Subject: Leg exoskeleton for parcel couriers

Hello,

We supply delivery gear to courier firms from our catalogue. Their walkers carry stacked boxes all day, and backs and knees give out. We want a battery-powered leg exoskeleton with a delivery rack that takes the weight to the ground beside the wearer. We expect to sell 100 a year.

It must carry 50 kg, boxes included: up to three of our 80-litre boxes, each 402 mm deep, 520 wide and 420 high, held by 25 mm lashing straps. Without boxes it should weigh no more than 16 kg. Legs and rack may be 650 mm wide at most, leaving out the wearer's arms, so that he can pass pavement barriers.

A round lasts five hours: two walking fully loaded, three waiting at doors and lights. There are 150 mm kerbs. Our customers have 36 V chargers, and must be able to change the battery without tools. The work is outdoors, rain included.

One size has to serve many people. Leg length should adjust by 140 mm and hip width by 20 mm.

If the power fails or the wearer stops the machine, the load must not push him to the ground. He must be able to stop it with his free right hand, and to sit down or walk home without power.

The left arm usually holds the next parcel. Please take the weight of about half a kilogram at the hand off that elbow, and let it hold a parcel without effort.

We are a machining and light fabrication shop of a dozen people. We won't pay for moulds or press tools at this volume, and two people must be able to assemble a unit. Parts and labour should stay near 12,000 euros each.

Regards,
Head of product

**Design reasoning**

**Where the weight goes**

The payload is 490 N, and three boxes make a stack 1,260 mm high. Stood upright behind the back, its middle lies 53 + 201 = 254 mm behind the hip axis. On one leg that asks 490 × 0.254 = 124 N m of a hip. I lean the shelf forward by 28° instead. The full stack's centre then lies 65 mm ahead of the hips and about 20 mm ahead of the ankles, so little is left for the wearer to balance. A load lying on the middle of the shelf is still 230 mm behind the hips: 113 N m on one leg, 57 on each of two. That sizes the hip. The full stack's top stands 2.46 m above the ground.

A passive strut with a locked knee would be cheapest, but it drops the load on the wearer whenever he bends his leg, and he has kerbs to climb. So the knees are driven. They stand bent by 54°, ahead of the wearer's own, 216 mm in front of the ankle. About 65 kg rests above them, so one leg needs 65 × 9.81 × 0.216 = 138 N m, and two legs half that each. I estimate 94 N m RMS for loaded walking and 216 for a 150 mm kerb; both need testing. Under the full stack the ankle sees only 490 × 0.02 = 10 N m. It stays a free rod end, with no motor at the foot. A single heavy box must ride on an empty one: on the shelf its centre lies 230 − 210 × sin 28° = 131 mm behind the hips and asks 64 N m.

**One gear set for four joints**

Bought reducers for over 200 N m would take a large share of the cost aim. I make one gear set and use it at hips and knees, which turns 100 machines into 400 nearly alike sets a year.

A motor in line with the joint makes each leg thicker. It adds its 39 mm, saves the belt's 16 and needs a third gear stage of about 9. That is 32 mm a side, and takes the width from 591 to 655 mm. So the motor sits beside the gears, and a toothed belt on pulleys of 20 and 56 teeth joins them. The belt comes first, where it pulls 330 N at the knee's peak; at the output it would pull over 8 kN.

Two planetary stages follow in one ring gear: module 0.8, sun 18, planets 30, ring 78. Each gives 5.33 to 1, and the whole drive 79.6. At 90% efficiency the knee's 1.37 N m motor gives 98 N m continuously and the hip's 1.0 N m motor 71. Current limits set the peaks at 225 and 120.

At 225 N m the second sun carries 18/96 of the torque on four planets, 1,465 N on a tooth, so suns and planets are case-hardened 16MnCr5. The first-stage planets run on small ball bearings rated at 710 N static. Three would take 732 N each at the knee's peak, so the knee has four, at 550 N. But its brake slips only at 319 N m, which puts 550 × 319 / 225 = 780 N on each. The knee needs stronger ones before release, and belt and gears a check at 319. The hip manages with three, at 390 N.

A slim crossed roller bearing carries the payload past the gears. The hip gets a pair, because it also takes about 120 N m of roll on one leg.

**When the power goes**

A friction brake would hold the knee both ways, and the wearer couldn't straighten it to save himself. I put a ratchet on each knee motor's shaft. It bars only folding, and its wheel slips at 4 N m, which is 319 N m at the knee. A solenoid lifts the pawl and a spring drops it when power fails. A thumb screw lifts it by hand. The hips coast, so he can take a catching step.

**Legs and hips**

Thigh links and knee housings are milled from 7075. Open channels twist easily, so dowelled covers close them into boxes. The dowels are pressed on one side and slip into slightly larger holes on the other, so the covers go on by hand.

The shank is a 25 mm tube over a 20 mm one, held by a slit clamp, and sets from 490 to 650 mm between knee and ankle. I size both tubes for 254 N m at the longest setting, which a tall wearer asks on a kerb, and allow 225 MPa for fatigue. Beyond the head's liner the upper tube bends by 254 × (650 − 86)/650 = 220 N m. A plain 2 mm wall has 770 mm³ and would see 286 MPa, so the tube is turned to swell to 27 mm between head and clamp. There it has 1,225 mm³ and sees 180. Where the lower tube leaves the clamp, 370 mm from the knee, it bends by 254 × (650 − 370)/650 = 109 N m. A 2 mm wall has 464 mm³ and would see 236 MPa; its 2.5 mm wall has 537 and sees 204. That is only 9% under, on an estimate, and without fretting at the clamp's edge; the rig must test it there, and the wall must grow if it cracks.

Each hip also spreads and turns freely on 20 mm steel pins. A urethane spring of 720 N/mm at 45 mm gives 25 N m a degree, so the one-leg roll tilts the load by about 5°. The hip brackets slide in slots of the waist beam, 6 mm each way.

**Rack, covers and arm**

The rack is welded from stock 6061 tube and laser-cut plate, and bolts to a milled waist beam. The legs' inner covers and the electrical cases are sintered in PA12, which needs no moulds.

On the left arm, a coil spring in the shoulder bar pulls a Bowden cable over a 70 mm quadrant. A motor there would add weight and wiring for a small torque. A ratchet with 15° steps holds a parcel, and a shoulder lever frees it. The stop button sits on the forearm, where the right hand reaches it.

**Power and wiring**

Twenty 18650 cells give 36 V × 7 Ah = 252 Wh. I reckon on 110 W walking and 8 W standing on the brakes: 2 × 110 + 3 × 8 = 244 Wh. The stop button's two contacts open two drive switches in series. A resistor on the waist beam burns returned power.

One cable per leg leaves the control box, is clipped at the hip axis and enters the thigh; a second goes on to the knee. From there a coiled cord runs inside the shank tubes and follows their length.

**Putting it together**

Shafts, rotors, stators and gear stages are made up on the bench, then go into thigh link and knee housing, which the knee bracket joins. Hip yokes and links, shanks and feet follow. The welded rack bolts to the waist beam, then come legs, harness, arm unit, control box with its cables, and battery. Driver boards come out from under the inner covers. Output carrier and cheek are reamed together, so they are replaced as a pair.

**Check against the brief**

- Payload 50 kg: to be tested. On one leg the knee needs 163 of 225 N m at the longest shank. The hip needs 113 of 120 for a load flat on the middle of the shelf, before the rack's own weight, so nothing heavy and flat may lie further back. The back's 5.6 kg may raise the 113 to 55.6 × 9.81 × 0.23 = 125, so a heavy load must ride on an empty box, where even a flat one lies only 230 − 420 × sin 28° = 33 mm behind the hips and asks 490 × 0.033 + 5.6 × 9.81 × 0.23 = 29 N m with the back. Whether an empty box bears it must be tested, and the buyer asked whether couriers can always carry one. An inertial sensor on the main board reads how far the back leans. Before the wearer sets out he stands within a degree of upright, and the controller reads the load's pitch from both hip motors' currents. Above 40 N m it is to leave the knee brakes down, a rule that isn't in the model yet. His trunk may carry part of the pitch unseen, so this reading needs testing.
- Walking and 150 mm kerb: 94 of 98 and 216 of 225 N m with the shank set to 552 mm, to be tested. Missed at the longest: the same stance asks 650/552 as much, 111 and 254 N m. Tall wearers must carry less, or stand straighter, until the knee motors give 111 / 79.6 / 0.9 = 1.55 N m and their limit allows 254. Both rest on my estimates, so the rig must confirm them first, and belt, gears and bearings must be checked for 254 / 225, or 13% more load. The knee stators must then grow from 20 to about 23 mm, and can, shaft and hood with them.
- Mass 16 kg: missed. My estimate is 18.5 kg without wiring: 5.6 for back and arm, 12.9 for the two legs. Wiring, a thicker knee housing and shank head, larger knee motors, more cells and the shelf lever come on top. Once these are drawn, the buyer must be given the total and asked to accept it. Thinner legs would break.
- Width 650 mm: met, 591 at the widest hip setting.
- Five hours: to be tested, at the longest shank too. At 552 mm the sum leaves 3%, with nothing for cold or aged cells. At the longest it predicts a miss: the pack allows (252 − 24) / 2 = 114 W of walking, 4% over my 110, and the knees there ask 111 / 94, or 18% more torque. The pack needs more cells.
- 36 V, battery changed without tools: met; one thumb screw holds it.
- Leg length 140 mm, hip width 20 mm: met, 160 and 24.
- No collapse: to be tested. Each knee's brake holds 319 N m against 163 on one leg at the longest shank. But the hips coast, so the wearer's trunk must hold the load's pitch: 32 N m with a full stack, up to 113 with a load flat on the shelf. The controller's bar at 40 is meant to keep him from setting out with such a load. But a full stack's centre lies 0.72 m above the hips, so each degree that he leans forward adds 490 × 0.72 × sin 1° = 6 N m. How far he can lean, hold the load and still catch himself needs testing. The main board's buzzer warns him before that angle, which the test must set.
- Stop with the right hand: met. Sitting or walking unpowered: to be tested; the boxes must come off before the brakes are lifted, and the legs then turn the motors through their gears. One lever on the shelf, which any box holds down, must replace the thumb screws. Its cables' way past hips and thighs to both pawls has to be worked out. Whether he can take a full stack off his back alone needs testing too.
- Elbow: half a kilogram at 0.3 m is 1.5 N m, and the spring gives at least 2.1 before cable friction. To be tested. The ratchet holds the parcel at the elbow, but its weight still hangs from the wearer's shoulder. Whether that is effortless enough must be asked of the buyer.
- Boxes and straps: three boxes fit the 402 mm deep shelf, but the full stack won't pass an ordinary door. Their hold isn't shown: the back hoop ends 467 mm up and catches only the foot of the middle box, so strap tension must keep the top box from sliding and the upper two from tipping forward. The tension needed must be worked out, or the hoop made taller.
- Rain: seals, gaskets and vents are there; to be tested.
- No moulds or press tools: met. Assembly by two people: to be tested.
- Cost: not costed. Parts and labour must be summed against the 12,000 euros before release. The shared gear set, stock-tube rack and printed covers serve it.

Fatigue worries me most. I estimate that the knee housing and shank head lie only 4% and 1% under the 225 MPa I allow for anodised 7075. At 254 N m both would be over it, so they must be thicker and so heavier, sized for fatigue at that torque and the longest shank. The leg is also springy: thigh and knee may let the ankle move some 33 mm on one leg. The driver boards' copper may run hot under sustained peak current. All three need a loaded leg on a test rig before the first batch.

**Not yet in the model that follows**

- Needed before release: thicker knee housing and shank head, shelf lever, larger knee motors with their higher limit, stronger first-stage planet bearings in the knees, a larger battery, a taller back hoop unless the straps are shown to hold the boxes, the controller's 40 N m bar, and the buyer's answers on mass, the empty box and the arm.

design.py (build123d, millimetres) builds the pieces and their assembly, and ends with product, the parts list, where each made piece names the folder of its shop programs. Its other words: bodies: what moves as one, the first standing still; joins: how the copies of a body hold; joints: a tree, each at 0 in the pose drawn; stops: copies that meet at the end of a range; couples: gears, screws, belts and cables; followers: pushed along until they touch; springs: their two ends; cables: drawn only; order: each copy with the way it comes from, and how far; show: about six seconds of the product at work; bends: pressed aside as the other moves; carries: the load of its use; yearly: how many are made in a year; spec: the ratings, loads, sizes and flows of such a product; drives: what moves each axis; tools: tool points with their payload; balances: it walks, flies, swims or balances; harnesses: wires and cables with their ends, holds and runs, cut to length; tolerances: datums, sizes and fits that matter, by piece. Part 1 of 6:

FILE: design.py
"""Load-carrying lower limb exoskeleton with a delivery rack: driven hips and knees, 50 kg payload. The wearer faces -x."""
from collections import defaultdict
from functools import cache
from math import acos, asin, atan2, copysign, cos, degrees, dist, pi, radians, sin, tan

from build123d import *


def polar(r, angle, x=0.0, y=0.0):
    return (x + r * cos(radians(angle)), y + r * sin(radians(angle)))


def around(r, angles, x=0.0):
    return [polar(r, a, x) for a in angles]


def four(x, y, cx=0.0, cy=0.0):
    return [(cx + i * x, cy + j * y) for i in (-1, 1) for j in (-1, 1)]


# ---- Belt stage, GT3 3M: 330 N of pull at the knee's peak
TOOTH_PITCH, CORD_HEIGHT, BAND, BAND_WIDTH, BAND_Z = 3, 0.38, 1.25, 12, 20.3
BELT_TOOTH, PULLEY_GROOVE, TOOTH_SUNK = 1.7, 1.9, 0.3
SMALL_TEETH, LARGE_TEETH, PULLEY_FACE, PULLEY_FLANGE = 20, 56, (14, 26.6), 0.7
HIP_BELT, KNEE_BELT = 564, 462
IDLER_X, HIP_IDLER_Y, KNEE_IDLER_Y, IDLER_D, IDLER_FACE, IDLER_Z, IDLER_SPACER, IDLER_PAD = 104, -10, -11.7, 26, 13, 13, 1.5, (91, 114)
IDLER_BORE, IDLER_BEARING_D, IDLER_BEARING_WIDTH, IDLER_LIP = 17, 23, 4, 21.5  # bearing 6703
THROW, THROW_ANGLE = 5, 150  # from here the eccentric takes up 4 mm of belt, or gives 0.8

# ---- Skeleton, standing
HIP_CENTRES = 222  # hip axis to hip motor
NECK = 173  # hip motor to upper knee disc
KNEE_CENTRES = 171  # upper to lower knee disc
SHANK = 552  # knee to ankle, as set
THIGH_LEAN, KNEE_LEAN, SHANK_LEAN, TOE_OUT = 22, 31, 23, 22
KINK = KNEE_LEAN - THIGH_LEAN
KNEE_BEND = KNEE_LEAN + SHANK_LEAN
ANKLE_Z = 82
LINK_Y = 243.5  # inner face of thigh link and knee housing; in a leg's pieces z counts outward from it
TUBE_Z = -49
PIVOT_Y, PIVOT_DROP = 178, 100  # where the hip's abduction and rotation axes cross
KNEE_X = -HIP_CENTRES * sin(radians(THIGH_LEAN)) - (NECK + KNEE_CENTRES) * sin(radians(KNEE_LEAN))
KNEE_Z = ANKLE_Z + SHANK * cos(radians(SHANK_LEAN))
HIP_Z = KNEE_Z + HIP_CENTRES * cos(radians(THIGH_LEAN)) + (NECK + KNEE_CENTRES) * cos(radians(KNEE_LEAN))
ANKLE_X = KNEE_X + SHANK * sin(radians(SHANK_LEAN))
ABDUCTION, ROTATION, FLEXION = (-10, 25), (-15, 15), (-15, 90)
KNEE_RANGE, SHANK_RANGE = (-KNEE_BEND, 120 - KNEE_BEND), (490 - SHANK, 650 - SHANK)
ANKLE_PITCH, ANKLE_ROLL = (-35, 35), (-20, 20)

# ---- Two planetary stages in one ring gear at each joint
MODULE, SUN_TEETH, PLANET_TEETH, RING_TEETH, BACKLASH = 0.8, 18, 30, 78, 0.06
STAGE_RATIO = 1 + RING_TEETH / SUN_TEETH
RATIO = STAGE_RATIO**2 * LARGE_TEETH / SMALL_TEETH
EFFICIENCY, HIP_MOTOR_RATED, KNEE_MOTOR_RATED = 0.9, 1.0, 1.37
HIP_RATED, KNEE_RATED = (int(torque * RATIO * EFFICIENCY) for torque in (HIP_MOTOR_RATED, KNEE_MOTOR_RATED))
HIP_PEAK, KNEE_PEAK = 120, 225  # N m: the drivers' current limits, under the 2.8 and 3.9 N m that the motors can give
ORBIT = MODULE * (SUN_TEETH + PLANET_TEETH) / 2
HIP_FIRST_ANGLES, KNEE_FIRST_ANGLES = (0, 120, 240), (0, 90, 180, 270)
FIRST_Z, FIRST_FACE, PLANET_BEARING_D = 3.6, 5, 16  # bearing 688, static rating 710 N: 390 N on each at a hip's peak, 550 N at a knee's
PLANET_ANGLES, PLANET_Z, FACE, NEEDLE_D, NEEDLE_WIDTH = (0, 90, 180, 270), -15.9, 12, 12, 10  # needle bush HK0810
PIN_D, PIN_LENGTH, PIN_Z, ROD_D, ROD_LENGTH, ROD_Z = 8, 28, -28.7, 3, 58, -23
PLANET_PINS, THRUST_WASHER = around(ORBIT, PLANET_ANGLES), 0.5
SPIDER_Z, SPIDER_TOP, SPLINE_D, CARRIER_TOP = -0.2, 3.4, 15, -16.5
CHEEK_Z, CHEEK_TOP, CHEEK_LOBE, PLANET_ROOM, POST_BORE = -3.3, -0.6, 28, 26.6, 44
RING_D, RING_Z, LOBE_D, LOBES, LOBE_Z = 69, -18, 8, around(34.5, range(30, 360, 60)), (-4, 5)
SHAFT_D, BEARING_D, BEARING_WIDTH, BEARING_LIP, HUB_LENGTH = 10, 19, 5, 17, 18  # bearing 6800
PRESS = 0.02  # by which the holes of dowels, bushes and roller bearings are under size
SLIP = 0.03  # by which the holes that go over pressed dowels are over size
END_FLOAT = 0.2  # of a shaft between its two bearings' shoulders
JOURNAL_D, BEARING_BORE, BEARING_SEAT = SHAFT_D + 0.005, SHAFT_D - 0.005, BEARING_D + 0.01  # k5, ISO 492 and H7: the ring that turns is tight, the other slides
IDLER_SEAT, FIRST_SEAT, NEEDLE_SEAT = IDLER_BEARING_D - 0.01, PLANET_BEARING_D - 0.01, NEEDLE_D - 0.015  # M6, M6 and N6
HUB_BORE, PIN_SEAT, PIN_SOCKET, DOWEL_SEAT = SHAFT_D + 0.03, PIN_D - 0.03, PIN_D + 0.03, 2.5 - PRESS
KEY, KEY_LENGTH, KEY_SEAT, KEY_TOP, PULLEY_KEY, PINION_KEY, ROTOR_KEY = 3, 12, 3.2, 6.4, 21, 19, -16.5  # DIN 6885 A
FLANGE_SCREWS, FLANGE_HEAD, FLANGE_D, SPIGOT_D = around(ORBIT, [side * a for side in (-1, 1) for a in (33, 63, 117, 147)]), 9, 55, 20
ROLLER_BORE, ROLLER_OD, ROLLER_WIDTH, ROLLER_Z, SEAL_D = 50, 66, 8, -26, 63
PAIRED = ROLLER_WIDTH  # a hip has a matched pair of these bearings; its seal, stops and arm lie so much further in
HOUSING_Z, ARM_Z, HUB_Z, LUG_Z, BARREL_OD, SCALLOP, SCALLOP_END, HEAD_SUNK = -31, -33.5, -38.5, -48.5, 74, 11, -5.5, 3
NIP = 0.1  # left under the bearing housing, so that its screws clamp output bearing and ring gear
LUG_ANGLE, LUG_FACE, BUMPER, BUMPER_SIZE, BUMPER_AT = 60.5, 18.5, 1.5, (10, 14), (31.3, -41)  # end stops, just beyond the controller's range
STOP_COVER_BORE, STOP_COVER_WALL, STOP_COVER_LAP, STOP_COVER_DISH = 83.6, 1.3, 1, 58

# ---- Motor, encoders and driver
STATOR_D, STATOR_BORE, ROTOR_BORE, HIP_STACK, KNEE_STACK, STACK_TOP = 70, 51, 40, 14, 20, -11
SLOTS, POLES, AIR_GAP, CAN_Z, CAP_Z, LEAD_R = 18, 20, 0.6, -37, -39, 30
CAP_SPIGOT, CAP_THREAD, PLUG_HEAD = CAN_Z + 1.5, 7.5, 9.5
CAP_GROOVE = (32, 67, CAP_SPIGOT, CAN_Z)  # room for the end winding: diameters, mouth, floor
REAR_BEARING_Z, ROTOR_HUB_TOP, FRONT_BEARING_Z, FRONT_BOSS_D, SHAFT_END = -30.5, -7.5, 5, 23.5, 27
BOARD = 1.6
ENCODER_HOLES, ENCODER_OUTLINE = [(0, -13), (0, 13)], [(-8, -16.5, 3), (17, -16.5, 3), (17, 16.5, 3), (-8, 16.5, 3)]
DRIVER_FROM_MOTOR, DRIVER_Z, DRIVER_HOLES, STANDOFF = 86, 5, four(36.5, 18.5), 30
DRIVER_OUTLINE = [(-41, -23, 4), (41, -23, 4), (41, 23, 4), (-41, 23, 4), (-41, 5, 1), (-32, 5, 2), (-32, -5, 2), (-41, -5, 1)]
LEAD_HOLE = (51, 0)

# ---- Knee brake, about the motor's axis: a one-way ratchet whose wheel slips on the shaft at 4 N m
RATCHET_TEETH, RATCHET_D, RATCHET_ROOT, RATCHET_LAND, RATCHET_FACE, RATCHET_Z, RATCHET_SEAT, RATCHET_BORE = 12, 30, 21, 4, 6, -1.5, 12, 13.5
PAWL_PIVOT, PAWL_PIN_D, PAWL, PAWL_Z, PAWL_REACH, PAWL_CONTACT, PAWL_LIFT = (23, 0), 5, 8, 4.9, 12.6, -44, 11
PAWL_BORE = PAWL_PIN_D + 0.03
RELEASE_ANGLE, RELEASE_R, RELEASE_TRAVEL, RELEASE_LENGTH = 42, 26, 3.5, 20  # the hand release faces forward, the spring's plug rearward
PAWL_SPRING_D, PAWL_SPRING_WIRE, PAWL_SPRING_FREE, PAWL_SPRING_FITTED, PAWL_POCKET = 3, 0.25, 16.5, 10, (3.5, 2.5)  # 0.5 N closed, 1 N open
SOLENOID_SIZE, SOLENOID_AT, SOLENOID_ANGLE, SOLENOID_AXIS, SOLENOID_HOLES, PUSH_ROD, PLUNGER_STROKE = (20, 11, 12), (-5, -22), 15, 6, [(-5, 0), (5, 0)], 16, 3.4

# ---- Thigh link and knee unit
DISC_D, SWELL_D, THIGH_WIDTH, KNEE_WIDTH = 82, 104, 60, 56
WEB_Z, WEB_TOP, BOSS_TOP, LINK_TOP, LID_TOP, SKIRT_Z = 9, 11, 15, 27, 33.5, -15
GASKET, GASKET_GAP = 1.5, 1  # soft closed-cell foam, squeezed by a third when the cover is down on its bosses
HOOD_RIM = SKIRT_Z - GASKET_GAP
LINK_WALL, CORNER, DEEP_CORNER, SHELL, HOOD_WALL = 2, 3.3, 6.3, 2, 1.5
HOUSING_SCREWS, CAN_SCREWS = around(38, range(0, 360, 60)), around(38, range(30, 360, 60))
BRIDGE_SCREWS, BRIDGE_DOWELS = [(-4, 33), (4, -33)], [(5, 33), (-5, -33)]
RIM_INSET, RIM_LUG, COVER_DOWEL_D, COVER_SEAT, COVER_WALL, COVER_SKIN = 3.5, 7, 4, 34, 1.5, 1.2  # the cover is screwed and dowelled all round, and closes the link to a box


def on_rim(hip_angles, xs, motor_angles):
    half = around(DISC_D / 2 - RIM_INSET, hip_angles) + [(x, THIGH_WIDTH / 2 - RIM_INSET) for x in xs] + around(SWELL_D / 2 - RIM_INSET, motor_angles, HIP_CENTRES)
    return half + [(x, -y) for x, y in half]


THIGH_COVER_SCREWS, THIGH_COVER_DOWELS = on_rim((54, 140), (72, 128), (20, 75, 130)), on_rim((66,), (80, 136), (29,))
THIGH_COVER_TOP, HIP_DOME_D, HIP_DOME_TOP, HIP_DOME_CHAMFER, THIGH_CAP_D, THIGH_CAP_X, THIGH_CAP_SEAT = 39, 58, 46, 4, 42, 157, 10
COVER_POST, INLAY, INLAY_WIDTH, INLAY_DEPTH = (191, 0), ((101, -5), (129, -5)), 14, 0.8
COVER_ROOT_ANGLE = 50  # the cover's wall is twice as thick round its two lowest dowels, which take the most shear
SKIRT_START, SKIRT_BLEND = 38, 8.5
NECK_END, TONGUE_WIDTH, TONGUE_TOP = 85, 40, 17
NECK_SCREW, NECK_DOWELS, NECK_DOWEL_D, TONGUE_SCREWS = [(69, 0)], [(69, -18), (69, 18)], 6, [(98, 0), (120, 0)]  # from the hip motor
BRACKET_HALF, BRACKET_ENDS, BRACKET_TOP, FLANGE_START = 26, (54, 131), 25, 92
BRACKET_POCKET, BRACKET_BOSS = (103, 127, 24), 15  # from, to and half width: the plate is whole where it bridges the splice
NECK_REAR = 33
NECK_LUG = [(60, 0), (NECK_END, 0), (NECK_END, 21, DEEP_CORNER), (90, 27, 3), (90, 43, 2), (81, 43, 2), (76, NECK_REAR, DEEP_CORNER), (60, NECK_REAR)]
LID_SCREWS = around(31.5, (90, 150, 210, 270)) + around(33.5, (30, 85, 130, 230, 275, 330), KNEE_CENTRES)
# Dowels along both walls take the shear that closes housing and lid to a box
ROOT_DOWEL_ANGLE = 58
DISC_DOWELS = around(DISC_D / 2 - RIM_INSET, (60, 300)) + around(DISC_D / 2 - RIM_INSET, (ROOT_DOWEL_ANGLE, -ROOT_DOWEL_ANGLE), KNEE_CENTRES)
WALL_DOWELS = [(x, side * (KNEE_WIDTH / 2 - RIM_INSET)) for x in (80, 128) for side in (-1, 1)]
LID_DOWELS, LID_DOWEL_SUNK, LID_DOWEL_HOLE, IDLER_WINDOW = DISC_DOWELS + WALL_DOWELS, 6.5, 4.2, (95, 109, -15, 15, 6.5)
KNEE_COVER_D, KNEE_COVER_END, KNEE_COVER_TOP, KNEE_COVER_SCREWS = 70, 121, 45.5, around(26, (75, 135, 225, 285))
LID_CHAMFER, COVER_CHAMFER = 2.5, 3.5
LID_WALL, LID_BAND = 3.8, (76, 128)  # the lid's skin is thicker in a band round the idler's window
INNER_LOW, INNER_HIGH = -43, CAP_Z - 12  # inner covers over the driver and over the motor
BUS_HOLE, TAIL_HOLE = 16, 9  # pass the plugs of the bus and of the cord; split grommets close them

# ---- Dowel fits: ISO 2338 m6 dowels are pressed into thigh link and knee housing, and the mating pieces slip over them
LID_SOCKET, BRIDGE_SOCKET, NECK_SOCKET = COVER_DOWEL_D + SLIP, 2.5 + SLIP, NECK_DOWEL_D + SLIP
COVER_SOCKET = COVER_DOWEL_D + 0.07  # the thigh cover has the longest pattern, and centres no bearing
COVER_ZONE, LID_ZONE = 0.035, 0.025  # true position of the eight holes, in both pieces

# ---- Shank, from the knee axis
ARM_ROOT, HEAD_END, HEAD_WIDTH, HEAD_SCREW, CROSS_HOLE, COLLAR, FERRULE_END = 21, 56, 34, 48, 4.1, 3, 86
HEAD_RIB_START, HEAD_RIB_BORE = -12, 48  # two ribs round the hub's rim brace the tube's socket
COVE_R, COVE_RISE, COVE_RUN = 2, 1.3, 5  # the flange's boss runs out into the arm by a radius and a slope
UPPER_D, UPPER_WALL, LOWER_D, LOWER_WALL = 25, 2, 20, 2.5
UPPER_TUBE, LOWER_TUBE = (22.5, 330), (155, 492)
UPPER_SWELL = [(60, UPPER_D), (76, 27), (274, 27), (290, UPPER_D)]  # (from the knee axis, diameter): thicker between collar and clamp
CLAMP_D, CLAMP_X, CLAMP_LENGTH, SLIT, SLIT_END = 35, 295, 75, 3, 37
PINCH_SCREWS, PINCH_R, PINCH_SEAT = (49, 66), 13.4, (7.5, 5)  # seat: diameter, floor
GUIDE_SCREW, GUIDE_GROOVE, CLAMP_PEG, PEG_HOLE = 57.5, (2.7, 0.9), 26, 2.6  # groove: width, depth
CABLE_SLOT = (450, 463)
CORD_ENDS, CORD_END_D, CORD_END_LENGTH, CORD_SCREW = (40, 439), 11, 15, 435

# ---- Foot: x to the heel, y toward the other foot
SOLE, MIDSOLE, FOOT_PLATE, SENSOR, INSOLE = 1.5, 10, 4, 0.5, 5
PLATE_TOP = SOLE + MIDSOLE + FOOT_PLATE
BLOCK_LENGTH, BLOCK_WIDTH, BLOCK_TOP, BLOCK_CENTRE, BLOCK_ROOF, BLOCK_WALL, BLOCK_CHAMFER = 112, 68, 58, (5, -8), 3, 1.6, 3
BLOCK_SCREWS = four(49, 27, *BLOCK_CENTRE)
FOOT_OUTLINE = [(-190, 28, 38), (-52, 28, 20), (-52, -43, 9), (62, -43, 9), (62, 30, 12), (28, 134, 20), (-190, 134, 45)]  # ends at the block: the shoe's heel stands free
FOOT_MIDDLE, TOE_X, INSTEP_X, STRAP_WIDTH, WEBBING = 81, -138, -42, 25, 2
TOE_ARCH, INSTEP_ARCH, STRAP_HOLE, JAW = 62, 100, 37, 8
STRAP_SCREWS = [(x, FOOT_MIDDLE + y) for x in (TOE_X, INSTEP_X) for y in (-STRAP_HOLE, STRAP_HOLE)]
CLINCH_D, WIDE_WASHER = 5.4, 1
FOOT_PIERCING, FOOT_WHOLE = (13, 17, 14), 68  # diameter, pitch and row; no hole within this reach of the block's corner
FORK_SCREWS, BALL_WIDTH, ANKLE_PIN_D = [(-6, 0), (6, 0)], 20, 8
TYPE_PLATE, HEEL_PLATE_AT = 0.5, (-35, -24)
FOOT_BOARD_AT, FOOT_BOARD_SIZE, FOOT_BOARD_HOLES, FOOT_BOARD_Z = (35, -12), (42, 32), [(0, -12), (0, 12)], 48
FOOT_POSTS, POST_THREAD = [(FOOT_BOARD_AT[0] + x, FOOT_BOARD_AT[1] - y) for x, y in FOOT_BOARD_HOLES], 5.5
BLOCK_CABLE = (25, 13)

# ---- Hip and waist, heights from the hip axis
HIP_PIN_D, BUSH_D, BUSH_FLANGE, HIP_BLOCK, PILOT, PIN_FLOOR, LINK_HALF = 20, 23, 1.5, 32, 24, 4, 15
LINK_END, LINK_WINDOW, SPRING_AT, SPRING_TOP, LEVER = 66.5, 22, (58, 45), 6, 13
SPRING_D, SPRING_BORE, SPRING_FREE, SPRING_FITTED = 32, 13.5, 25, 24.7  # ISO 10069-1; 25 N m a degree at the hip
YOKE_END, YOKE_FOOT, YOKE_HALF, YOKE_BACK = PIVOT_DROP - HIP_BLOCK / 2 - BUSH_FLANGE, 34, 14, -58.5
ROTATION_STOP_R, ABDUCTION_STOP_R = 19.5, 24
BEAM_X, BEAM_Z, BEAM_SIZE = 84, -80, (48, 324, 26)
BRACKET_SCREWS_Y, WIDTH_TRAVEL, SLOT_FLOOR, THICK_WASHER = (115, 140), 6, 9.4, 4
BEAM_BOLTS_Z, GUSSET_BOLTS_X, GUSSET_THREAD, CASE_BOLTS_Y, CASE_THREAD = 14, 16, 17, 55, 11
SLEEVE_D, SLEEVE_LENGTH, SLEEVE_SUNK = 8, 8, 5.2  # dowel sleeves round the gussets' screws take the rack's pitch moment in shear
RESISTOR_Y, RESISTOR_LENGTH, RESISTOR_HOLES = 11, 49, [(-10.7, -19.85), (10.7, 19.85)]  # HS50 housing
THERMOSTAT_AT, THERMOSTAT_TAB, THERMOSTAT_LENGTH = (-13, -24), 1.5, 16

# ---- Rack and load: along the shelf and up the stack, from the lowest box's front edge
STACK_LEAN, STACK_AT = 28, (53, 70)  # front rail and load straps stand clear of the hip discs with the legs fully spread and turned out
BOX_DEPTH, BOX_WIDTH, BOX_HEIGHT, FLAP, TAPE = 402, 520, 420, 2, 0.8
RAIL, RAIL_WALL, FRONT_WALL, RAIL_CORNER, CROSS_RAIL = 20, 1, 1.2, 0.8, 496
RAIL_H, RAIL_Y, EDGE_Y, SIDE_RAIL = -RAIL / 2, BEAM_SIZE[1] / 2 - RAIL / 2, (CROSS_RAIL - RAIL) / 2, BOX_DEPTH - 2 * RAIL
RAIL_BOLTS, RAIL_BUSH_D, RAIL_BUSH_WALL, RAIL_WASHER = (45, 115, 203), 10, 1.5, 1.6
STRAP_RAIL_D, STRAP_RAIL_WALL, STRAP_RAIL_AT, STRAP_RAIL_H, STRAP_RAIL_LENGTH, PLATE = 22, 1, 333, -57, 460, 3
RAIL_CAP_D, RAIL_CAP_BORE, RAIL_CAP_LENGTH, CORNER_GUARD, GUARD_WALL = 36, 30, 14, 36, 5
SIDE_PLATE, SIDE_PLATE_SCREWS = 0.8, [(93, 22), (140, 25)]
LOAD_STRAP_Y, LOAD_STRAP, LOAD_BUCKLE_AT = 194, 1.5, 280
HOOP_D, HOOP_WALL, HOOP_R, HOOP_X, HOOP_TOP, HOOP_FOOT = 25, 1.2, 55, 78, 400, BEAM_Z + 5
BAR_D, BAR_H, BAR_ENDS, BAR_OFF, SADDLE, BELT_WEB = 20, 385, (-238, 130), 14.5, 8, 2
BAR_WALL, SADDLE_R, STRAP_COLLAR_D, STRAP_COLLAR = 1.2, 15, 28, 4
BRACE_D, BRACE_WALL, BRACE_FOOT, EYE_FLAT, EYE_LENGTH = 18, 1, (126, -75), 10, 30


def on_stack(along, up):
    return polar(up, STACK_LEAN + 90, *polar(along, STACK_LEAN, *STACK_AT))


def up_to_x(along, x):
    return (on_stack(along, 0)[0] - x) / sin(radians(STACK_LEAN))


BRACE_TOP = on_stack(RAIL_BOLTS[2], RAIL_H)
BRACE_TUBE = dist(BRACE_FOOT, BRACE_TOP) - 2 * EYE_LENGTH
HOOP_KNEE = on_stack(-HOOP_D / 2, up_to_x(-HOOP_D / 2, HOOP_X))
BAR_AT = on_stack(-HOOP_D - BAR_OFF, BAR_H)

# ---- Harness
BACK_PLATE, BACK_WIDTH, BACK_X, BELT, BELT_WIDTH, BELT_Z, SHOULDER_WIDTH, SHOULDER_Y, PAD = 1.5, 150, -26, 2, 100, 5, 50, 97, 10
PADDING, SHOULDER_PAD_WIDTH, HIP_PAD_WIDTH, LUMBAR_HALF = 8, 64, 104, 56
BACK_A = -HOOP_D - BACK_PLATE / 2
BACK_PATH = [on_stack(BACK_A, 280), (*on_stack(BACK_A, up_to_x(BACK_A, BACK_X)), 4), (BACK_X, -45)]
BELT_REAR, BELT_FRONT, BELT_END, BELT_TAPER = BACK_X - (BACK_PLATE + BELT) / 2, -275, 50, (32, 88)
BELT_BAR, BELT_FOLD, BELT_TURN, BELT_TAIL = 12, 12.5, 4.6, 110  # each end turns round a bar of the buckle and is drawn tight by its tail
BELT_HALF = [(BELT_FRONT - BELT_FOLD, BELT_TAIL), (BELT_FRONT - BELT_FOLD, BELT_BAR, BELT_TURN), (BELT_FRONT, BELT_BAR, BELT_TURN), (BELT_FRONT, 160, 50), (BELT_REAR, 160, 95)]
BELT_PATH = BELT_HALF + [(x, -y, *r) for x, y, *r in BELT_HALF[::-1]]
CHEST_FOOT, CHEST_LEAN, SLIDER_AT, CHEST_STRAP_AT = (BELT_FRONT - (BELT + WEBBING) / 2, 75), 17, 60, 135
UNDER_TAIL = 1.5 * WEBBING + BELT / 2


def on_chest(along, behind=0.0):
    return polar(behind, CHEST_LEAN, *polar(along, 90 + CHEST_LEAN, *CHEST_FOOT))


def at_bar(x, z, *radius):
    return (BAR_AT[0] + x, BAR_AT[1] + z, *radius)


LOOP_R, LOOP_NECK = (BAR_D + BELT) / 2 + 0.05, BELT / 2 + 0.1  # each strap is sewn back on itself round the shoulder bar, and swivels there
LOOP_HALF = [(-34, LOOP_NECK, 15), (-4, LOOP_R, LOOP_R), (LOOP_R, LOOP_R, LOOP_R - 1.6)]
SHOULDER_PATH = ([at_bar(-66, LOOP_NECK)] + [at_bar(*p) for p in LOOP_HALF] + [at_bar(x, -z, r) for x, z, r in LOOP_HALF[::-1]]
                 + [at_bar(-124, -LOOP_NECK, 60), (*on_chest(195, UNDER_TAIL), 120), on_chest(SLIDER_AT - 13, UNDER_TAIL)])
TAIL_PATH = [on_chest(SLIDER_AT + 60), (*CHEST_FOOT, 60), (CHEST_FOOT[0], -20)]
BELT_BOLTS = four(45, 32, 0, BELT_Z)

# ---- Control box and battery
CASE_SIZE, CASE_Z, CASE_LID, CASE_SCREWS, POST = (210, 120, 38), -20, 8, four(98, 53) + [(0, -53), (0, 53)], 8
POWER_AT, POWER_EDGES, POWER_HOLES = (46, 2), (-55, 55, -43, 36), four(50, 34.5, 0, -3.5)
MAIN_AT, MAIN_SIZE, MAIN_HOLES = (-62, 4), (56, 50), four(23.5, 20.5)
LEG_EXITS, STOP_EXIT, RESISTOR_EXIT, THERMOSTAT_EXIT, SWITCH_AT = [(-80, 47), (80, 47)], (-45, 47), (-22, -18), (-28, -28), (-34, 20)
PLUG_AT, PLUG_SIZE, CASE_VENT = (POWER_AT[1], 16.6), (15.5, 8.2), (81, -43)  # XT60
BULGE_SIZE, BULGE_AT, BULGE_TOP, BULGE_CHAMFER, TRIM = (150, 82), (0, 7), 26, 7, 1  # the lid's bulge, over the plugs
COOLER_SIZE, COOLER_AT, TYPE_PLATE_SIZE, TYPE_PLATE_AT = (40, 30), (-39, -4), (60, 44), (26, 11)
BATTERY_SIZE, BATTERY_ROUND, BATTERY_X, BATTERY_LID, BATTERY_SCREWS, BATTERY_VENT, VENT_BOSS = (62, 214, 54), 20, 132, 6, four(25, 102), (42, 34), 4.5
DOVETAIL_Y, DOVETAIL_LENGTH, BATTERY_LOCK, LOCK_TAB = 70, 34, (48, -48), 5
CASE_X = BEAM_X + BEAM_SIZE[0] / 2
CELL_D, CELL_LENGTH, CELL_PITCH = 18.4, 65, 19  # 18650
PACK_Z = SHELL + CELL_D / 2 + CELL_PITCH * sin(radians(60))
PACK_LEAD = (CELL_PITCH / 2, 70, BATTERY_SIZE[2] - 4.6)

# ---- Elbow unit, worn on the left arm: x to the rear, y up the upper arm, z outward
ELBOW_AT, ARM_SPLAY, ELBOW_RANGE = (-97, -420, -32.5), 15, (-70, 30)
ARM_BAR, ARM_PLATE, SPOKES, KEEL, KEEL_ANGLE, FOREARM_NOSE = 10, 3, (95, 140), 96, 245, (-141, -18)
QUADRANT_R, QUADRANT_RIM, QUADRANT_ARC, QUADRANT_PLATE = 70, (58, 73.5), (82, 196), 2
QUADRANT_SCREWS, NIPPLE_ANGLE, NIPPLE_D, NIPPLE_LENGTH = around(63.5, (*SPOKES, 180)), 190, 4, 6
NIPPLE_AT = polar(QUADRANT_R - 1.5, NIPPLE_ANGLE)
ELBOW_PIN_D, ELBOW_PIN_LENGTH, ELBOW_PIN_Z, ELBOW_BUSH_D, ELBOW_WASHER, ELBOW_CHEEK, PILLAR = 8, 13, -7.4, 10, 1.5, 1.5, (14, 82)
SECTOR_R, SECTOR_ROOT, SECTOR_PITCH, SECTOR, SECTOR_BORE, SECTOR_SCREWS = 22, 18.5, 15, 4, ELBOW_BUSH_D + 0.1, [(-14, 0), (-30, 0)]
CUFF_HALF, CUFF_R, CUFF_DEPTH, CUFF_WIDTH, CUFF_STAND, CUFF_PAD, CUFF_SCREWS, CUFF_BUCKLE_AT = 46, 33, 94, 50, 2.5, 5, (-18, 18), 52
UPPER_CUFF_Y, FOREARM_CUFF_X, CUFF_PAD_WIDTH = 60, -121, CUFF_WIDTH + 4
FOREARM_BOLTS = [(FOREARM_CUFF_X + x, 0) for x in CUFF_SCREWS]
POD, POD_DEPTH, POD_LID, POD_SCREWS, POD_AXIS = (-146, -96, -18, 44), 31, 7, [(-140, 38), (-102, -12)], 20
STOP_Y, MODE_X, POD_LEAD_Y, GUARD_FLOOR, GUARD_GAP, GUARD_SILL = 0, -114, 6, 1.5, 28, 3
# The upper arm link and what it carries are drawn in axes that lean with the cables
CABLE_LEAN, ARM_LINK_Z, ARM_BOSS_Z, ELBOW_STOP_R = 24, -10, -4.1, 45
ARM_LINK_OUTLINE = [(-5, -9, 10), (51, -16, 6), (57, 30, 20), (57, 121, 2), (39, 121, 3), (-25, 88, 10), (-57, 54, 6.5), (-78, 54, 2), (-78, 42, 2)]
LOCK_PIVOT, LOCK_ARM, LOCK_THROW, LOCK_TAIL, LOCK_BORE = (25, 23), 24, 10, (20, 27), ELBOW_PIN_D + 0.03
LOCK_X = LOCK_PIVOT[0] + LOCK_ARM
LOCK_SPRING_D, LOCK_SPRING_WIRE, LOCK_SPRING_FREE, LOCK_SPRING_FITTED, LOCK_POCKET = 5.5, 0.5, 23, 14, (6, 3)  # 3 N locked, 5 N free
ADJUSTERS = [(-QUADRANT_R, 54, QUADRANT_PLATE / 2), (LOCK_X, 121, SECTOR / 2)]  # the top of each one's seat
ADJUSTER_SEAT, ADJUSTER_LENGTH, ADJUSTER_HEAD = (16, 12), 61, 7
BARREL_D, BARREL_WALL, BARREL_LENGTH, BARREL_THREAD, BARREL_PITCH = 10, 2, 70, 30, 1
SHEATH_D, WIRE_D, WIRE_HOLE, FERRULE_D, FERRULE_LENGTH, FERRULE_SEAT = 6, 1.5, 2, 7, 10, 5.5
SHEATH_WAYS = [(-156, -285, 293), (-138, -335, 188)], [(-133, -298, 280), (-91, -330, 208), (-31, -350, 160)]

# ---- Shoulder anchor, about its sheave: x outward, y up, z forward
SHEAVE_R, SHEAVE_WIDTH, SHEAVE_GROOVE = 14.5, 8, 2
ANCHOR_HALF, ANCHOR_FOOT, ANCHOR_TOP, ANCHOR_FRONT, ANCHOR_SOCKET, ANCHOR_COVER = 19, -18, 28.5, 22, 26, 1.5
ANCHOR_SCREWS, SHEATH_SCREWS, LEAD_AT, SHEATH_BLOCK, SHEATH_THREAD = [(12, 24.7), (-14, 24.7), (-14, -14.7)], [(-2, 8.5), (15.3, 14)], (3, 17.5), 10, 7
LEVER_AT, LEVER_PLATE, LEVER_STOP_R, FRICTION_WASHER, FRICTION_GAP = (14, 12), 4, 11, 2.5, 2
SHEATH_SEATS = [(SHEAVE_R, 0), (ANCHOR_HALF + 1 + LEVER_PLATE / 2, LEVER_AT[1] - LOCK_ARM)]
ASSIST_D, ASSIST_WIRE, ASSIST_FREE, ASSIST_FITTED, PISTON_LENGTH = 16, 1.4, 360, 200, 16  # in the shoulder bar: 30 to 59 N, or 2.1 to 4.1 N m at the elbow

# ---- Turned sections: (diameter, z, chamfer)
SUN_D, PLANET_D = MODULE * (SUN_TEETH + 2), MODULE * (PLANET_TEETH + 2)
FIRST_TOP = FIRST_Z + FIRST_FACE
SUN_SECTION = [(ROD_D + 0.5, FIRST_Z), (SUN_D, FIRST_Z), (SUN_D, FIRST_TOP), (12, FIRST_TOP), (12, 10), (JOURNAL_D, 10), (JOURNAL_D, 32, 0.5), (ROD_D + 0.5, 32)]
SECOND_SUN_SECTION = [(ROD_D + 0.1, PLANET_Z), (SUN_D, PLANET_Z), (SUN_D, SPIDER_Z), (SPLINE_D, SPIDER_Z), (SPLINE_D, SPIDER_TOP, 0.3), (ROD_D + 0.1, SPIDER_TOP)]
PLANET_SECTION, FIRST_SECTION = ([(seat, 0, 0.4), (PLANET_D, 0), (PLANET_D, face), (seat, face, 0.4)] for seat, face in ((NEEDLE_SEAT, FACE), (FIRST_SEAT, FIRST_FACE)))
SHAFT_SECTION = [(0, REAR_BEARING_Z), (JOURNAL_D, REAR_BEARING_Z, 0.5), (JOURNAL_D, ROTOR_HUB_TOP), (15, ROTOR_HUB_TOP, 0.5), (15, RATCHET_Z), (RATCHET_SEAT, RATCHET_Z),
                 (RATCHET_SEAT, FRONT_BEARING_Z, 0.3), (JOURNAL_D, FRONT_BEARING_Z), (JOURNAL_D, SHAFT_END, 0.5), (0, SHAFT_END)]
SHAFT_BORE, SHAFT_THREAD = (4.5, 6.5), 9  # for the magnet's plug and the pulley's screw
OUTPUT_SECTION = [(0, ROLLER_Z - 2.5), (SPIGOT_D - 0.03, ROLLER_Z - 2.5, 0.5), (SPIGOT_D - 0.03, ROLLER_Z), (ROLLER_BORE + 0.01, ROLLER_Z, 0.5), (ROLLER_BORE + 0.01, RING_Z), (FLANGE_D, RING_Z),
                  (FLANGE_D, CHEEK_TOP), (0, CHEEK_TOP)]
HOUSING_SECTION, HIP_HOUSING_SECTION = (
    [(SEAL_D + 1, LUG_Z - more, 0.3), (DISC_D, LUG_Z - more, 0.3), (DISC_D, -NIP, 0.3), (RING_D, -NIP), (RING_D, RING_Z - 0.3), (ROLLER_OD - PRESS, RING_Z - 0.3, 0.4),
     (ROLLER_OD - PRESS, ROLLER_Z - more), (SEAL_D, ROLLER_Z - more), (SEAL_D, HOUSING_Z - more + 0.5), (SEAL_D + 1, HOUSING_Z - more)] for more in (0, PAIRED))
CAN_SECTION = [(STATOR_D + 0.05, CAN_Z, 0.4), (DISC_D, CAN_Z, 0.3), (DISC_D, 0, 0.3), (STATOR_D - 0.04, 0), (STATOR_D - 0.04, 2, 0.4), (67.5, 2), (67.5, STACK_TOP), (STATOR_D + 0.05, STACK_TOP)]
IDLER_STACK = 2 * (IDLER_SPACER + IDLER_BEARING_WIDTH)
ROLLER_FOOT, ROLLER_TOP = (BAND_Z - IDLER_Z + side * IDLER_FACE / 2 for side in (-1, 1))
ROLLER_SECTION = [(IDLER_SEAT, ROLLER_FOOT, 0.4), (IDLER_D, ROLLER_FOOT, 0.3), (IDLER_D, ROLLER_TOP, 0.3), (IDLER_SEAT, ROLLER_TOP, 0.4), (IDLER_SEAT, IDLER_STACK / 2 + IDLER_SPACER),
                  (IDLER_LIP, IDLER_STACK / 2 + IDLER_SPACER), (IDLER_LIP, IDLER_STACK / 2), (IDLER_SEAT, IDLER_STACK / 2)]
ECCENTRIC_TOP = IDLER_STACK + 1
ECCENTRIC_SECTION = [(0, 0.2), (IDLER_BORE - 0.02, 0.2, 0.4), (IDLER_BORE - 0.02, IDLER_STACK), (19, IDLER_STACK), (19, ECCENTRIC_TOP), (0, ECCENTRIC_TOP)]
RATCHET_SECTION = [(RATCHET_BORE, 0, 0.3), (RATCHET_D, 0), (RATCHET_D, RATCHET_FACE), (RATCHET_BORE, RATCHET_FACE, 0.3)]
CAP_SECTION = [(BEARING_LIP, CAP_Z), (DISC_D, CAP_Z, 0.3), (DISC_D, CAN_Z), (STATOR_D, CAN_Z), (STATOR_D, CAP_SPIGOT, 0.3), (31, CAP_SPIGOT), (31, -25.8, 0.3), (BEARING_SEAT, -25.8, 0.4),
               (BEARING_SEAT, REAR_BEARING_Z - END_FLOAT), (BEARING_LIP, REAR_BEARING_Z - END_FLOAT)]
HUB_SECTION = [(HUB_BORE, 0, 0.3), (14.5, 0), (14.5, 0.5), (43, 0.5), (43, 1.5), (ROTOR_BORE - 0.04, 1.5), (ROTOR_BORE - 0.04, 13, 0.5), (14.5, 13), (14.5, HUB_LENGTH), (HUB_BORE, HUB_LENGTH, 0.3)]
RING_BORE, RING_PILOT = MODULE * (RING_TEETH - 1.6), RING_D - 0.08
RING_SECTION = [(RING_BORE, RING_Z), (RING_PILOT, RING_Z, 0.4), (RING_PILOT, LOBE_Z[0] + 0.3), (78, LOBE_Z[0] + 0.3), (78, LOBE_Z[1] - 0.3), (RING_PILOT, LOBE_Z[1] - 0.3), (RING_PILOT, WEB_Z, 0.4),
                (RING_BORE, WEB_Z)]
MAGNET_SEAT, MAGNET_SUNK = 6.1, 1.5
HOLDER_SECTION = [(ROD_D + 0.1, 0), (8, 0, 0.3), (8, 4), (MAGNET_SEAT, 4), (MAGNET_SEAT, 4 - MAGNET_SUNK), (ROD_D + 0.1, 4 - MAGNET_SUNK)]
PLUG_SECTION = [(0, -6), (4.45, -6, 0.3), (4.45, 0), (8, 0), (8, PLUG_HEAD), (MAGNET_SEAT, PLUG_HEAD), (MAGNET_SEAT, PLUG_HEAD - MAGNET_SUNK), (0, PLUG_HEAD - MAGNET_SUNK)]
THIGH_CAP_SECTION = [(0, -2), (THIGH_CAP_SEAT - 0.2, -2, 0.4), (THIGH_CAP_SEAT - 0.2, 0), (THIGH_CAP_D, 0), (THIGH_CAP_D, 2.5, 1.2), (0, 2.5)]
UPPER_SECTION = [(UPPER_D - 2 * UPPER_WALL, 0), (UPPER_D, 0), *((d, x - UPPER_TUBE[0]) for x, d in UPPER_SWELL), (UPPER_D, UPPER_TUBE[1] - UPPER_TUBE[0]), (UPPER_D - 2 * UPPER_WALL, UPPER_TUBE[1] - UPPER_TUBE[0])]
LINER_D, LINER = UPPER_D - 2 * UPPER_WALL - 0.2, FERRULE_END - UPPER_TUBE[0]
UPPER_FERRULE_SECTION = [(CORD_END_D + 0.1, 0), (LINER_D, 0, 0.5), (LINER_D, LINER - 8), (LINER_D - 0.6, LINER), (CORD_END_D + 0.1, LINER, 2)]
SHANK_COLLAR_SECTION = [(UPPER_D + 0.15, 0), (30, 0, 0.4), (30, COLLAR, 0.8), (UPPER_D + 0.15, COLLAR)]
PIN_SHANK = PILOT + HIP_BLOCK + 2 * BUSH_FLANGE + 0.1
HIP_PIN_SECTION = [(6.6, 0), (HIP_PIN_D - 0.02, 0, 0.8), (HIP_PIN_D - 0.02, PIN_SHANK), (26, PIN_SHANK), (26, PIN_SHANK + 2, 0.4), (16, PIN_SHANK + 2), (16, PIN_FLOOR), (6.6, PIN_FLOOR)]
GUARD_SECTION = [(16.2, 0), (38, 0, 0.5), (38, 16, 0.4), (35, 16, 0.4), (35, GUARD_FLOOR), (16.2, GUARD_FLOOR)]
LOWER_SPIGOT = LOWER_D - 2 * LOWER_WALL - 0.2
LOWER_FERRULE_SECTION = [(10.5, -25), (LOWER_SPIGOT, -25, 0.8), (LOWER_SPIGOT, 0), (LOWER_D, 0), (LOWER_D, 20), (17, 26), (17, 33, 0.4), (10, 33), (10, 9), (10.5, 9)]
GUIDE_SECTION = [(12, -5, 0.5), (20.7, -5, 0.8), (20.7, 0), (LOWER_SPIGOT, 0), (LOWER_SPIGOT, 12, 0.4), (12, 12)]

CLAMP_SECTION = [(UPPER_D + 0.15, 0, 0.5), (32, 0, 2), (32, 39), (CLAMP_D, 39, 1), (CLAMP_D, CLAMP_LENGTH, 2.5), (LOWER_D + 0.1, CLAMP_LENGTH, 0.5),
                 (LOWER_D + 0.1, UPPER_TUBE[1] - CLAMP_X), (UPPER_D + 0.15, UPPER_TUBE[1] - CLAMP_X)]
CLAMP_GROOVE = (30, 33, 39)  # diameter, from, to
EYE_SPIGOT = BRACE_D - 2 * BRACE_WALL - 0.2
EYE_SECTION = [(0, -8.5), (BRACE_D, -8.5, 4.5), (BRACE_D, EYE_LENGTH), (EYE_SPIGOT, EYE_LENGTH), (EYE_SPIGOT, EYE_LENGTH + 22, 0.8), (12, EYE_LENGTH + 22), (12, EYE_LENGTH), (0, EYE_LENGTH)]
RAIL_CAP_SPIGOT = STRAP_RAIL_D - 2 * STRAP_RAIL_WALL - 0.2
RAIL_CAP_SECTION = [(17, -10), (RAIL_CAP_SPIGOT, -10, 0.6), (RAIL_CAP_SPIGOT, 0), (RAIL_CAP_D, 0, 0.8), (RAIL_CAP_D, RAIL_CAP_LENGTH, 1.2), (RAIL_CAP_BORE, RAIL_CAP_LENGTH, 0.4), (RAIL_CAP_BORE, 2), (17, 2)]
ADJUSTER_SECTION = [(FERRULE_D + 0.1, 0), (17, 0, 1.5), (17, 12, 2.5), (BARREL_D + 0.1, 12), (BARREL_D + 0.1, ADJUSTER_HEAD), (2.5, ADJUSTER_HEAD), (2.5, FERRULE_SEAT), (FERRULE_D + 0.1, FERRULE_SEAT)]
BARREL_SECTION = [(BARREL_D - 2 * BARREL_WALL, 0), (BARREL_D, 0, 0.7), (BARREL_D, BARREL_LENGTH, 0.4), (BARREL_D - 2 * BARREL_WALL, BARREL_LENGTH)]
COLLAR_SECTION = [(BARREL_D, 0), (22, 0, 1.2), (22, 6, 1.2), (BARREL_D, 6)]
ELBOW_PIN_SECTION = [(4, 0), (ELBOW_PIN_D - 0.03, 0, 0.3), (ELBOW_PIN_D - 0.03, ELBOW_PIN_LENGTH, 0.3), (4, ELBOW_PIN_LENGTH)]
SHEAVE_SECTION = [(PAWL_PIN_D + 0.1, -SHEAVE_WIDTH / 2), (32, -SHEAVE_WIDTH / 2, 1), (32, SHEAVE_WIDTH / 2, 1), (PAWL_PIN_D + 0.1, SHEAVE_WIDTH / 2)]
PISTON_D = BAR_D - 2 * BAR_WALL - 0.3
PISTON_SECTION = [(WIRE_HOLE + 0.5, -4), (12.8, -4, 0.8), (12.8, 0), (PISTON_D, 0, 0.3), (PISTON_D, PISTON_LENGTH, 0.8), (WIRE_HOLE + 0.5, PISTON_LENGTH)]

PITCHES = {2: 0.4, 2.5: 0.45, 3: 0.5, 4: 0.7, 5: 0.8, 6: 1, 8: 1.25, 10: 1.5}  # ISO 261
TAP_DRILLS = {2: 1.6, 2.5: 2.05, 3: 2.5, 4: 3.3, 5: 4.2, 6: 5, 8: 6.8, 10: 8.5}
CLEARANCE = {2: 2.4, 2.5: 2.9, 3: 3.4, 4: 4.5, 5: 5.5, 6: 6.6, 8: 9, 10: 11}  # ISO 273
SUNK_HEAD = 2.24  # ISO 10642, in diameters
CUT, COMMON = Mode.SUBTRACT, Mode.INTERSECT
UP = (Align.CENTER, Align.CENTER, Align.MIN)
FLIP = Rot(180, 0, 0)


# ================================================================ Sketches and features
def outline(corners):
    """A polygon of (x, y) or (x, y, corner radius)."""
    points, ends = [Vector(c[:2]) for c in corners], []
    with BuildSketch() as sketch:
        with BuildLine():
            for k, (corner, p) in enumerate(zip(corners, points)):
                if len(corner) < 3:
                    ends.append((p, p))
                    continue
                a, b = (points[k - 1] - p).normalized(), (points[(k + 1) % len(points)] - p).normalized()
                half, r = acos(a.dot(b)) / 2, corner[2]
                ends.append((p + a * r / tan(half), p + b * r / tan(half)))
                ThreePointArc(ends[-1][0], p + (a + b).normalized() * (r / sin(half) - r), ends[-1][1])
            for k in range(len(ends)):
                Line(ends[k - 1][1], ends[k][0])
        make_face()
    return sketch.sketch


def beside(path, gap, closed=False):
    """The corners of a path that runs gap to the left of this one."""
    points, out = [Vector(c[:2]) for c in path], []
    for k, (corner, p) in enumerate(zip(path, points)):
        a, b = (p - points[k - 1]).normalized(), (points[(k + 1) % len(path)] - p).normalized()
        if not closed:
            a, b = (b if k == 0 else a), (a if k == len(path) - 1 else b)
        q = p + Vector(-a.Y - b.Y, a.X + b.X) * gap / (1 + a.dot(b))
        out.append((q.X, q.Y, corner[2] - (gap if a.cross(b).Z > 0 else -gap)) if len(corner) > 2 else (q.X, q.Y))
    return out


def ribbon(path, thickness):
    return outline(beside(path, thickness / 2) + beside(path, -thickness / 2)[::-1])


def patch(x0, x1, y0, y1, r=0):
    return outline([(x, y, r) if r else (x, y) for x, y in ((x0, y0), (x1, y0), (x1, y1), (x0, y1))])


def panel(length, width, r=0, at=(0, 0)):
    return patch(at[0] - length / 2, at[0] + length / 2, at[1] - width / 2, at[1] + width / 2, r)


def discs(d, points=((0, 0),)):
    with BuildSketch() as sketch:
        with Locations(*points):
            Circle(d / 2)
    return sketch.sketch


def slot(a, b, width):
    with BuildSketch() as sketch:
        with Locations(((a[0] + b[0]) / 2, (a[1] + b[1]) / 2)):
            SlotCenterToCenter(dist(a, b), width, rotation=degrees(atan2(b[1] - a[1], b[0] - a[0])))
    return sketch.sketch


def curved_slot(r, start, end, width):
    with BuildSketch() as sketch:
        with BuildLine(mode=Mode.PRIVATE):
            arc = CenterArc((0, 0), r, start, end - start)
        SlotArc(arc, width)
    return sketch.sketch


def waisted(ends, x0, x1, width, blend, inset=0.0):
    """Round ends (x, diameter) that blend into a bar from x0 to x1."""
    with BuildSketch() as sketch:
        add(patch(x0 + inset, x1 - inset, inset - width / 2, width / 2 - inset))
        for x, d in ends:
            add(discs(d - 2 * inset, [(x, 0)]))
        fillet([v for v in sketch.vertices() if abs(abs(v.Y) - width / 2 + inset) < 0.01 and x0 + inset + 1 < v.X < x1 - inset - 1], blend + inset)
    return sketch.sketch


def pocket(centres, *islands, corner=CORNER):
    """What a cutter of the corner's radius clears while its centre keeps inside a sketch and off the islands."""
    with BuildSketch() as room:
        add(centres)
        for island in islands:
            add(island, mode=CUT)
    with BuildSketch() as sketch:
        for face in room.faces():
            if face.area > 25:
                add(Face(face.outer_wire().offset_2d(corner)))
                for wire in face.inner_wires():
                    rim = wire.edges()[0]
                    add(discs(2 * (rim.radius - corner), [rim.arc_center]) if len(wire.edges()) == 1 else Face(wire.offset_2d(-corner)), mode=CUT)
    return sketch.sketch


def lugs(points, axes, width=8):
    """Islands for pocket(): a lug from each screw outward from the nearest axis to the wall."""
    out = []
    for x, y in points:
        axis = min(axes, key=lambda a: abs(a - x))
        out.append(slot((x, y), polar(25, degrees(atan2(y, x - axis)), x, y), width + 2 * CORNER))
    return out


def layer(sketch, z0, z1, mode=Mode.ADD, plane=Plane.XY):
    extrude(plane.offset(z0) * sketch, amount=z1 - z0, dir=plane.z_dir, mode=mode)


def holes(points, d, z0, z1, plane=Plane.XY):
    layer(discs(d, points), z0, z1, CUT, plane)


def sink(points, d, size, mouth, inward, plane=Plane.XY, angle=90):
    """A countersink on holes of diameter d."""
    with Locations(*[plane.location * Pos(x, y, mouth) * (Rot() if inward > 0 else FLIP) for x, y in points]):
        Cone(d / 2 + size, d / 2, round(size / tan(radians(angle / 2)), 6), align=UP, mode=CUT)


def seats(points, d, mouth, floor, plane=Plane.XY):
    """Bores with a lead-in."""
    holes(points, d, mouth, floor, plane)
    sink(points, d, 0.4, mouth, floor - mouth, plane)


def tapped(points, d, mouth, end, plane=Plane.XY):
    """Blind threads, drilled three pitches deeper."""
    holes(points, d, mouth, end, plane)
    holes(points, TAP_DRILLS[d], end, end + 3 * PITCHES[d] * (1 if end > mouth else -1), plane)


def countersunk(points, d, top, bottom):
    """For ISO 10642 heads."""
    holes(points, CLEARANCE[d], top, bottom)
    sink(points, CLEARANCE[d], (SUNK_HEAD * d - CLEARANCE[d]) / 2, top, bottom - top)


def chamfered(section):
    """A turned section as (radius, z), with its chamfers drawn."""
    points, out = [Vector(c[0] / 2, c[1]) for c in section], []
    for k, (corner, p) in enumerate(zip(section, points)):
        out += [p + (q - p).normalized() * corner[2] for q in (points[k - 1], points[(k + 1) % len(points)])] if len(corner) > 2 else [p]
    return [(p.X, p.Y) for p in out]


def turned(section, mode=Mode.ADD):
    revolve(Plane.XZ * outline(chamfered(section)), Axis.Z, mode=mode)


def round_piece(section):
    with BuildPart() as piece:
        turned(section)
    return piece.part


def tube(d, bore, length):
    return round_piece([(bore, 0), (d, 0), (d, length), (bore, length)])


def flat_piece(sketch, thickness, *cutouts):
    with BuildPart() as piece:
        layer(sketch, 0, thickness)
        for cutout in cutouts:
            layer(cutout, 0, thickness, CUT)
    return piece.part


def bevelled(sketch, z0, z1, size):
    """A prism with its edge at z1 chamfered."""
    with BuildPart() as prism:
        layer(sketch, z0, z1)
        chamfer(prism.edges().group_by(Axis.Z)[-1 if z1 > z0 else 0], size)
    return prism.part


def mirrored(piece, plane=Plane.XZ):
    with BuildPart() as other:
        add(piece)
        mirror(about=plane, mode=Mode.REPLACE)
    return other.part


def flank(teeth, r, thinner):
    """Half the angle that a 20 degree involute tooth spans at radius r."""
    pitch_r, pressure = MODULE * teeth / 2, radians(20)
    roll = acos(min(1, pitch_r * cos(pressure) / r))
    return degrees((pi * MODULE / 2 - thinner) / (2 * pitch_r) + tan(pressure) - pressure - tan(roll) + roll)


def gear(teeth, addendum=1.0, dedendum=1.25, thinner=BACKLASH):
    pitch_r = MODULE * teeth / 2
    root, tip = pitch_r - dedendum * MODULE, pitch_r + addendum * MODULE
    base = max(root, pitch_r * cos(radians(20)))
    with BuildSketch() as sketch:
        with BuildLine():
            for k in range(teeth):
                def at(r, side, tooth=k):
                    return polar(r, 360 * tooth / teeth + side * flank(teeth, r, thinner))
                for side in (-1, 1):
                    ThreePointArc(at(base, side), at(pitch_r, side), at(tip, side))
                    if base > root:
                        Line(at(root, side), at(base, side))
                Line(at(tip, -1), at(tip, 1))
                Line(at(root, 1), at(root, -1, k + 1))
        make_face()
    return sketch.sketch


def key_seat(z):
    layer(slot((0, z - (KEY_LENGTH - KEY) / 2), (0, z + (KEY_LENGTH - KEY) / 2), KEY), KEY_SEAT, SHAFT_D, CUT, Plane.YZ)


def keyway(z0=0, z1=HUB_LENGTH):
    layer(patch(0, KEY_TOP, -KEY / 2, KEY / 2), z0, z1, CUT)


def swung(points, angle, about=(0, 0)):
    return [polar(dist(p, about), degrees(atan2(p[1] - about[1], p[0] - about[0])) + angle, *about) for p in points]


def shifted(points, x, y=0.0, way=1):
    return [(x + way * p[0], y + way * p[1]) for p in points]


# ================================================================ Drive pieces, shared by hips and knees
def make_sun_shaft():
    with BuildPart() as sun:
        turned(SUN_SECTION)
        layer(discs(SUN_D + 2) - gear(SUN_TEETH, 0.99), FIRST_Z, FIRST_TOP, CUT)
        key_seat(PULLEY_KEY)
    return sun.part


def make_second_sun():
    """Its teeth, shortened at one end, are the spline for the input carrier."""
    with BuildPart() as sun:
        turned(SECOND_SUN_SECTION)
        layer(discs(SUN_D + 2) - gear(SUN_TEETH, 0.99), PLANET_Z, SPIDER_TOP, CUT)
    return sun.part


def planet_wheel(seat, face):
    with BuildPart() as planet:
        layer(gear(PLANET_TEETH), 0, face)
        seats([(0, 0)], seat, 0, face)
        sink([(0, 0)], seat, 0.4, face, -1)
    return planet.part


def make_first_planet():
    return planet_wheel(FIRST_SEAT, FIRST_FACE)


def make_planet():
    return planet_wheel(NEEDLE_SEAT, FACE)


def ring_spaces():
    return gear(RING_TEETH, 1.25, 0.79, -BACKLASH)


def lobed(play=0.0):
    """The six lobes that key the ring gear to link and bearing housing."""
    with BuildSketch() as sketch:
        add(discs(RING_D + (1 if play else 0.4)))
        add(discs(LOBE_D + 2 * play, LOBES))
        fillet([v for v in sketch.vertices() if abs(v.Y) > 1 and Vector(v).length < RING_D / 2 + 0.6], CORNER)
    return sketch.sketch


def ring_blank():
    with BuildPart() as ring:
        turned(RING_SECTION)
        layer(discs(DISC_D) - lobed(), *LOBE_Z, CUT)
    return ring.part


def make_ring_gear():
    with BuildPart() as ring:
        add(ring_blank())
        layer(ring_spaces(), RING_Z, WEB_Z, CUT)
    return ring.part


def spline():
    return gear(SUN_TEETH, (SPLINE_D - PRESS - MODULE * SUN_TEETH) / 2 / MODULE, 1.0, BACKLASH + 0.01)


def carrier_blank(angles):
    pins, between = around(ORBIT, angles), 180 / len(angles)
    star = [(*polar(r, angle + on), corner) for angle in angles for r, on, corner in ((26.5, -13, 5.5), (26.5, 13, 5.5), (11.5, between, 6))]
    with BuildPart() as carrier:
        layer(outline(star), SPIDER_Z, SPIDER_TOP - 0.3)
        layer(discs(10, pins), SPIDER_TOP - 0.3, FIRST_Z)
        for pin in pins:
            add(bevelled(discs(PIN_D - 0.03, [pin]), FIRST_Z, FIRST_TOP - 0.1, 0.3))
        holes([(0, 0)], 12, SPIDER_Z, SPIDER_TOP)
    return carrier.part


def splined_carrier(angles):
    with BuildPart() as carrier:
        add(carrier_blank(angles))
        layer(spline(), SPIDER_Z, SPIDER_TOP, CUT)
    return carrier.part


def make_input_carrier():
    return splined_carrier(HIP_FIRST_ANGLES)


def make_knee_input_carrier():
    return splined_carrier(KNEE_FIRST_ANGLES)


def make_output_carrier():
    """Four posts between the planets key the cheek; the pins go right through, as dowels for the arm."""
    with BuildPart() as carrier:
        turned(OUTPUT_SECTION)
        for room, floor in ((PLANET_ROOM, CARRIER_TOP), (CHEEK_LOBE, CHEEK_Z)):
            layer(discs(POST_BORE) + discs(room, PLANET_PINS), floor, CHEEK_TOP, CUT)
        seats(PLANET_PINS, PIN_SEAT, CARRIER_TOP, ROLLER_Z)
        seats([(0, 0)], ROD_D, CARRIER_TOP, ROD_Z - 0.5)
        holes(FLANGE_SCREWS, 5, CARRIER_TOP, ROLLER_Z)
    return carrier.part


def make_carrier_cheek():
    """Holds the pins' other ends, and shuts the planets in between their thrust washers."""
    with BuildSketch() as plan:
        add(discs(CHEEK_LOBE - 0.04, PLANET_PINS) + discs(CHEEK_LOBE))
        fillet([v for v in plan.vertices() if abs(abs(v.X) - abs(v.Y)) < 0.01], 1.9)
        add(discs(FLANGE_D), mode=COMMON)
    with BuildPart() as cheek:
        layer(plan.sketch, CHEEK_Z, CHEEK_TOP)
        holes([(0, 0)], 22, CHEEK_Z, CHEEK_TOP)
        seats(PLANET_PINS, PIN_SEAT, CHEEK_Z, CHEEK_TOP)
    return cheek.part


def scallops(angles, barrel=BARREL_OD):
    """What is milled from a drum between each of these screws and the next."""
    return [curved_slot((barrel + SCALLOP) / 2, a + 10.5, a + 49.5, SCALLOP) for a in angles]
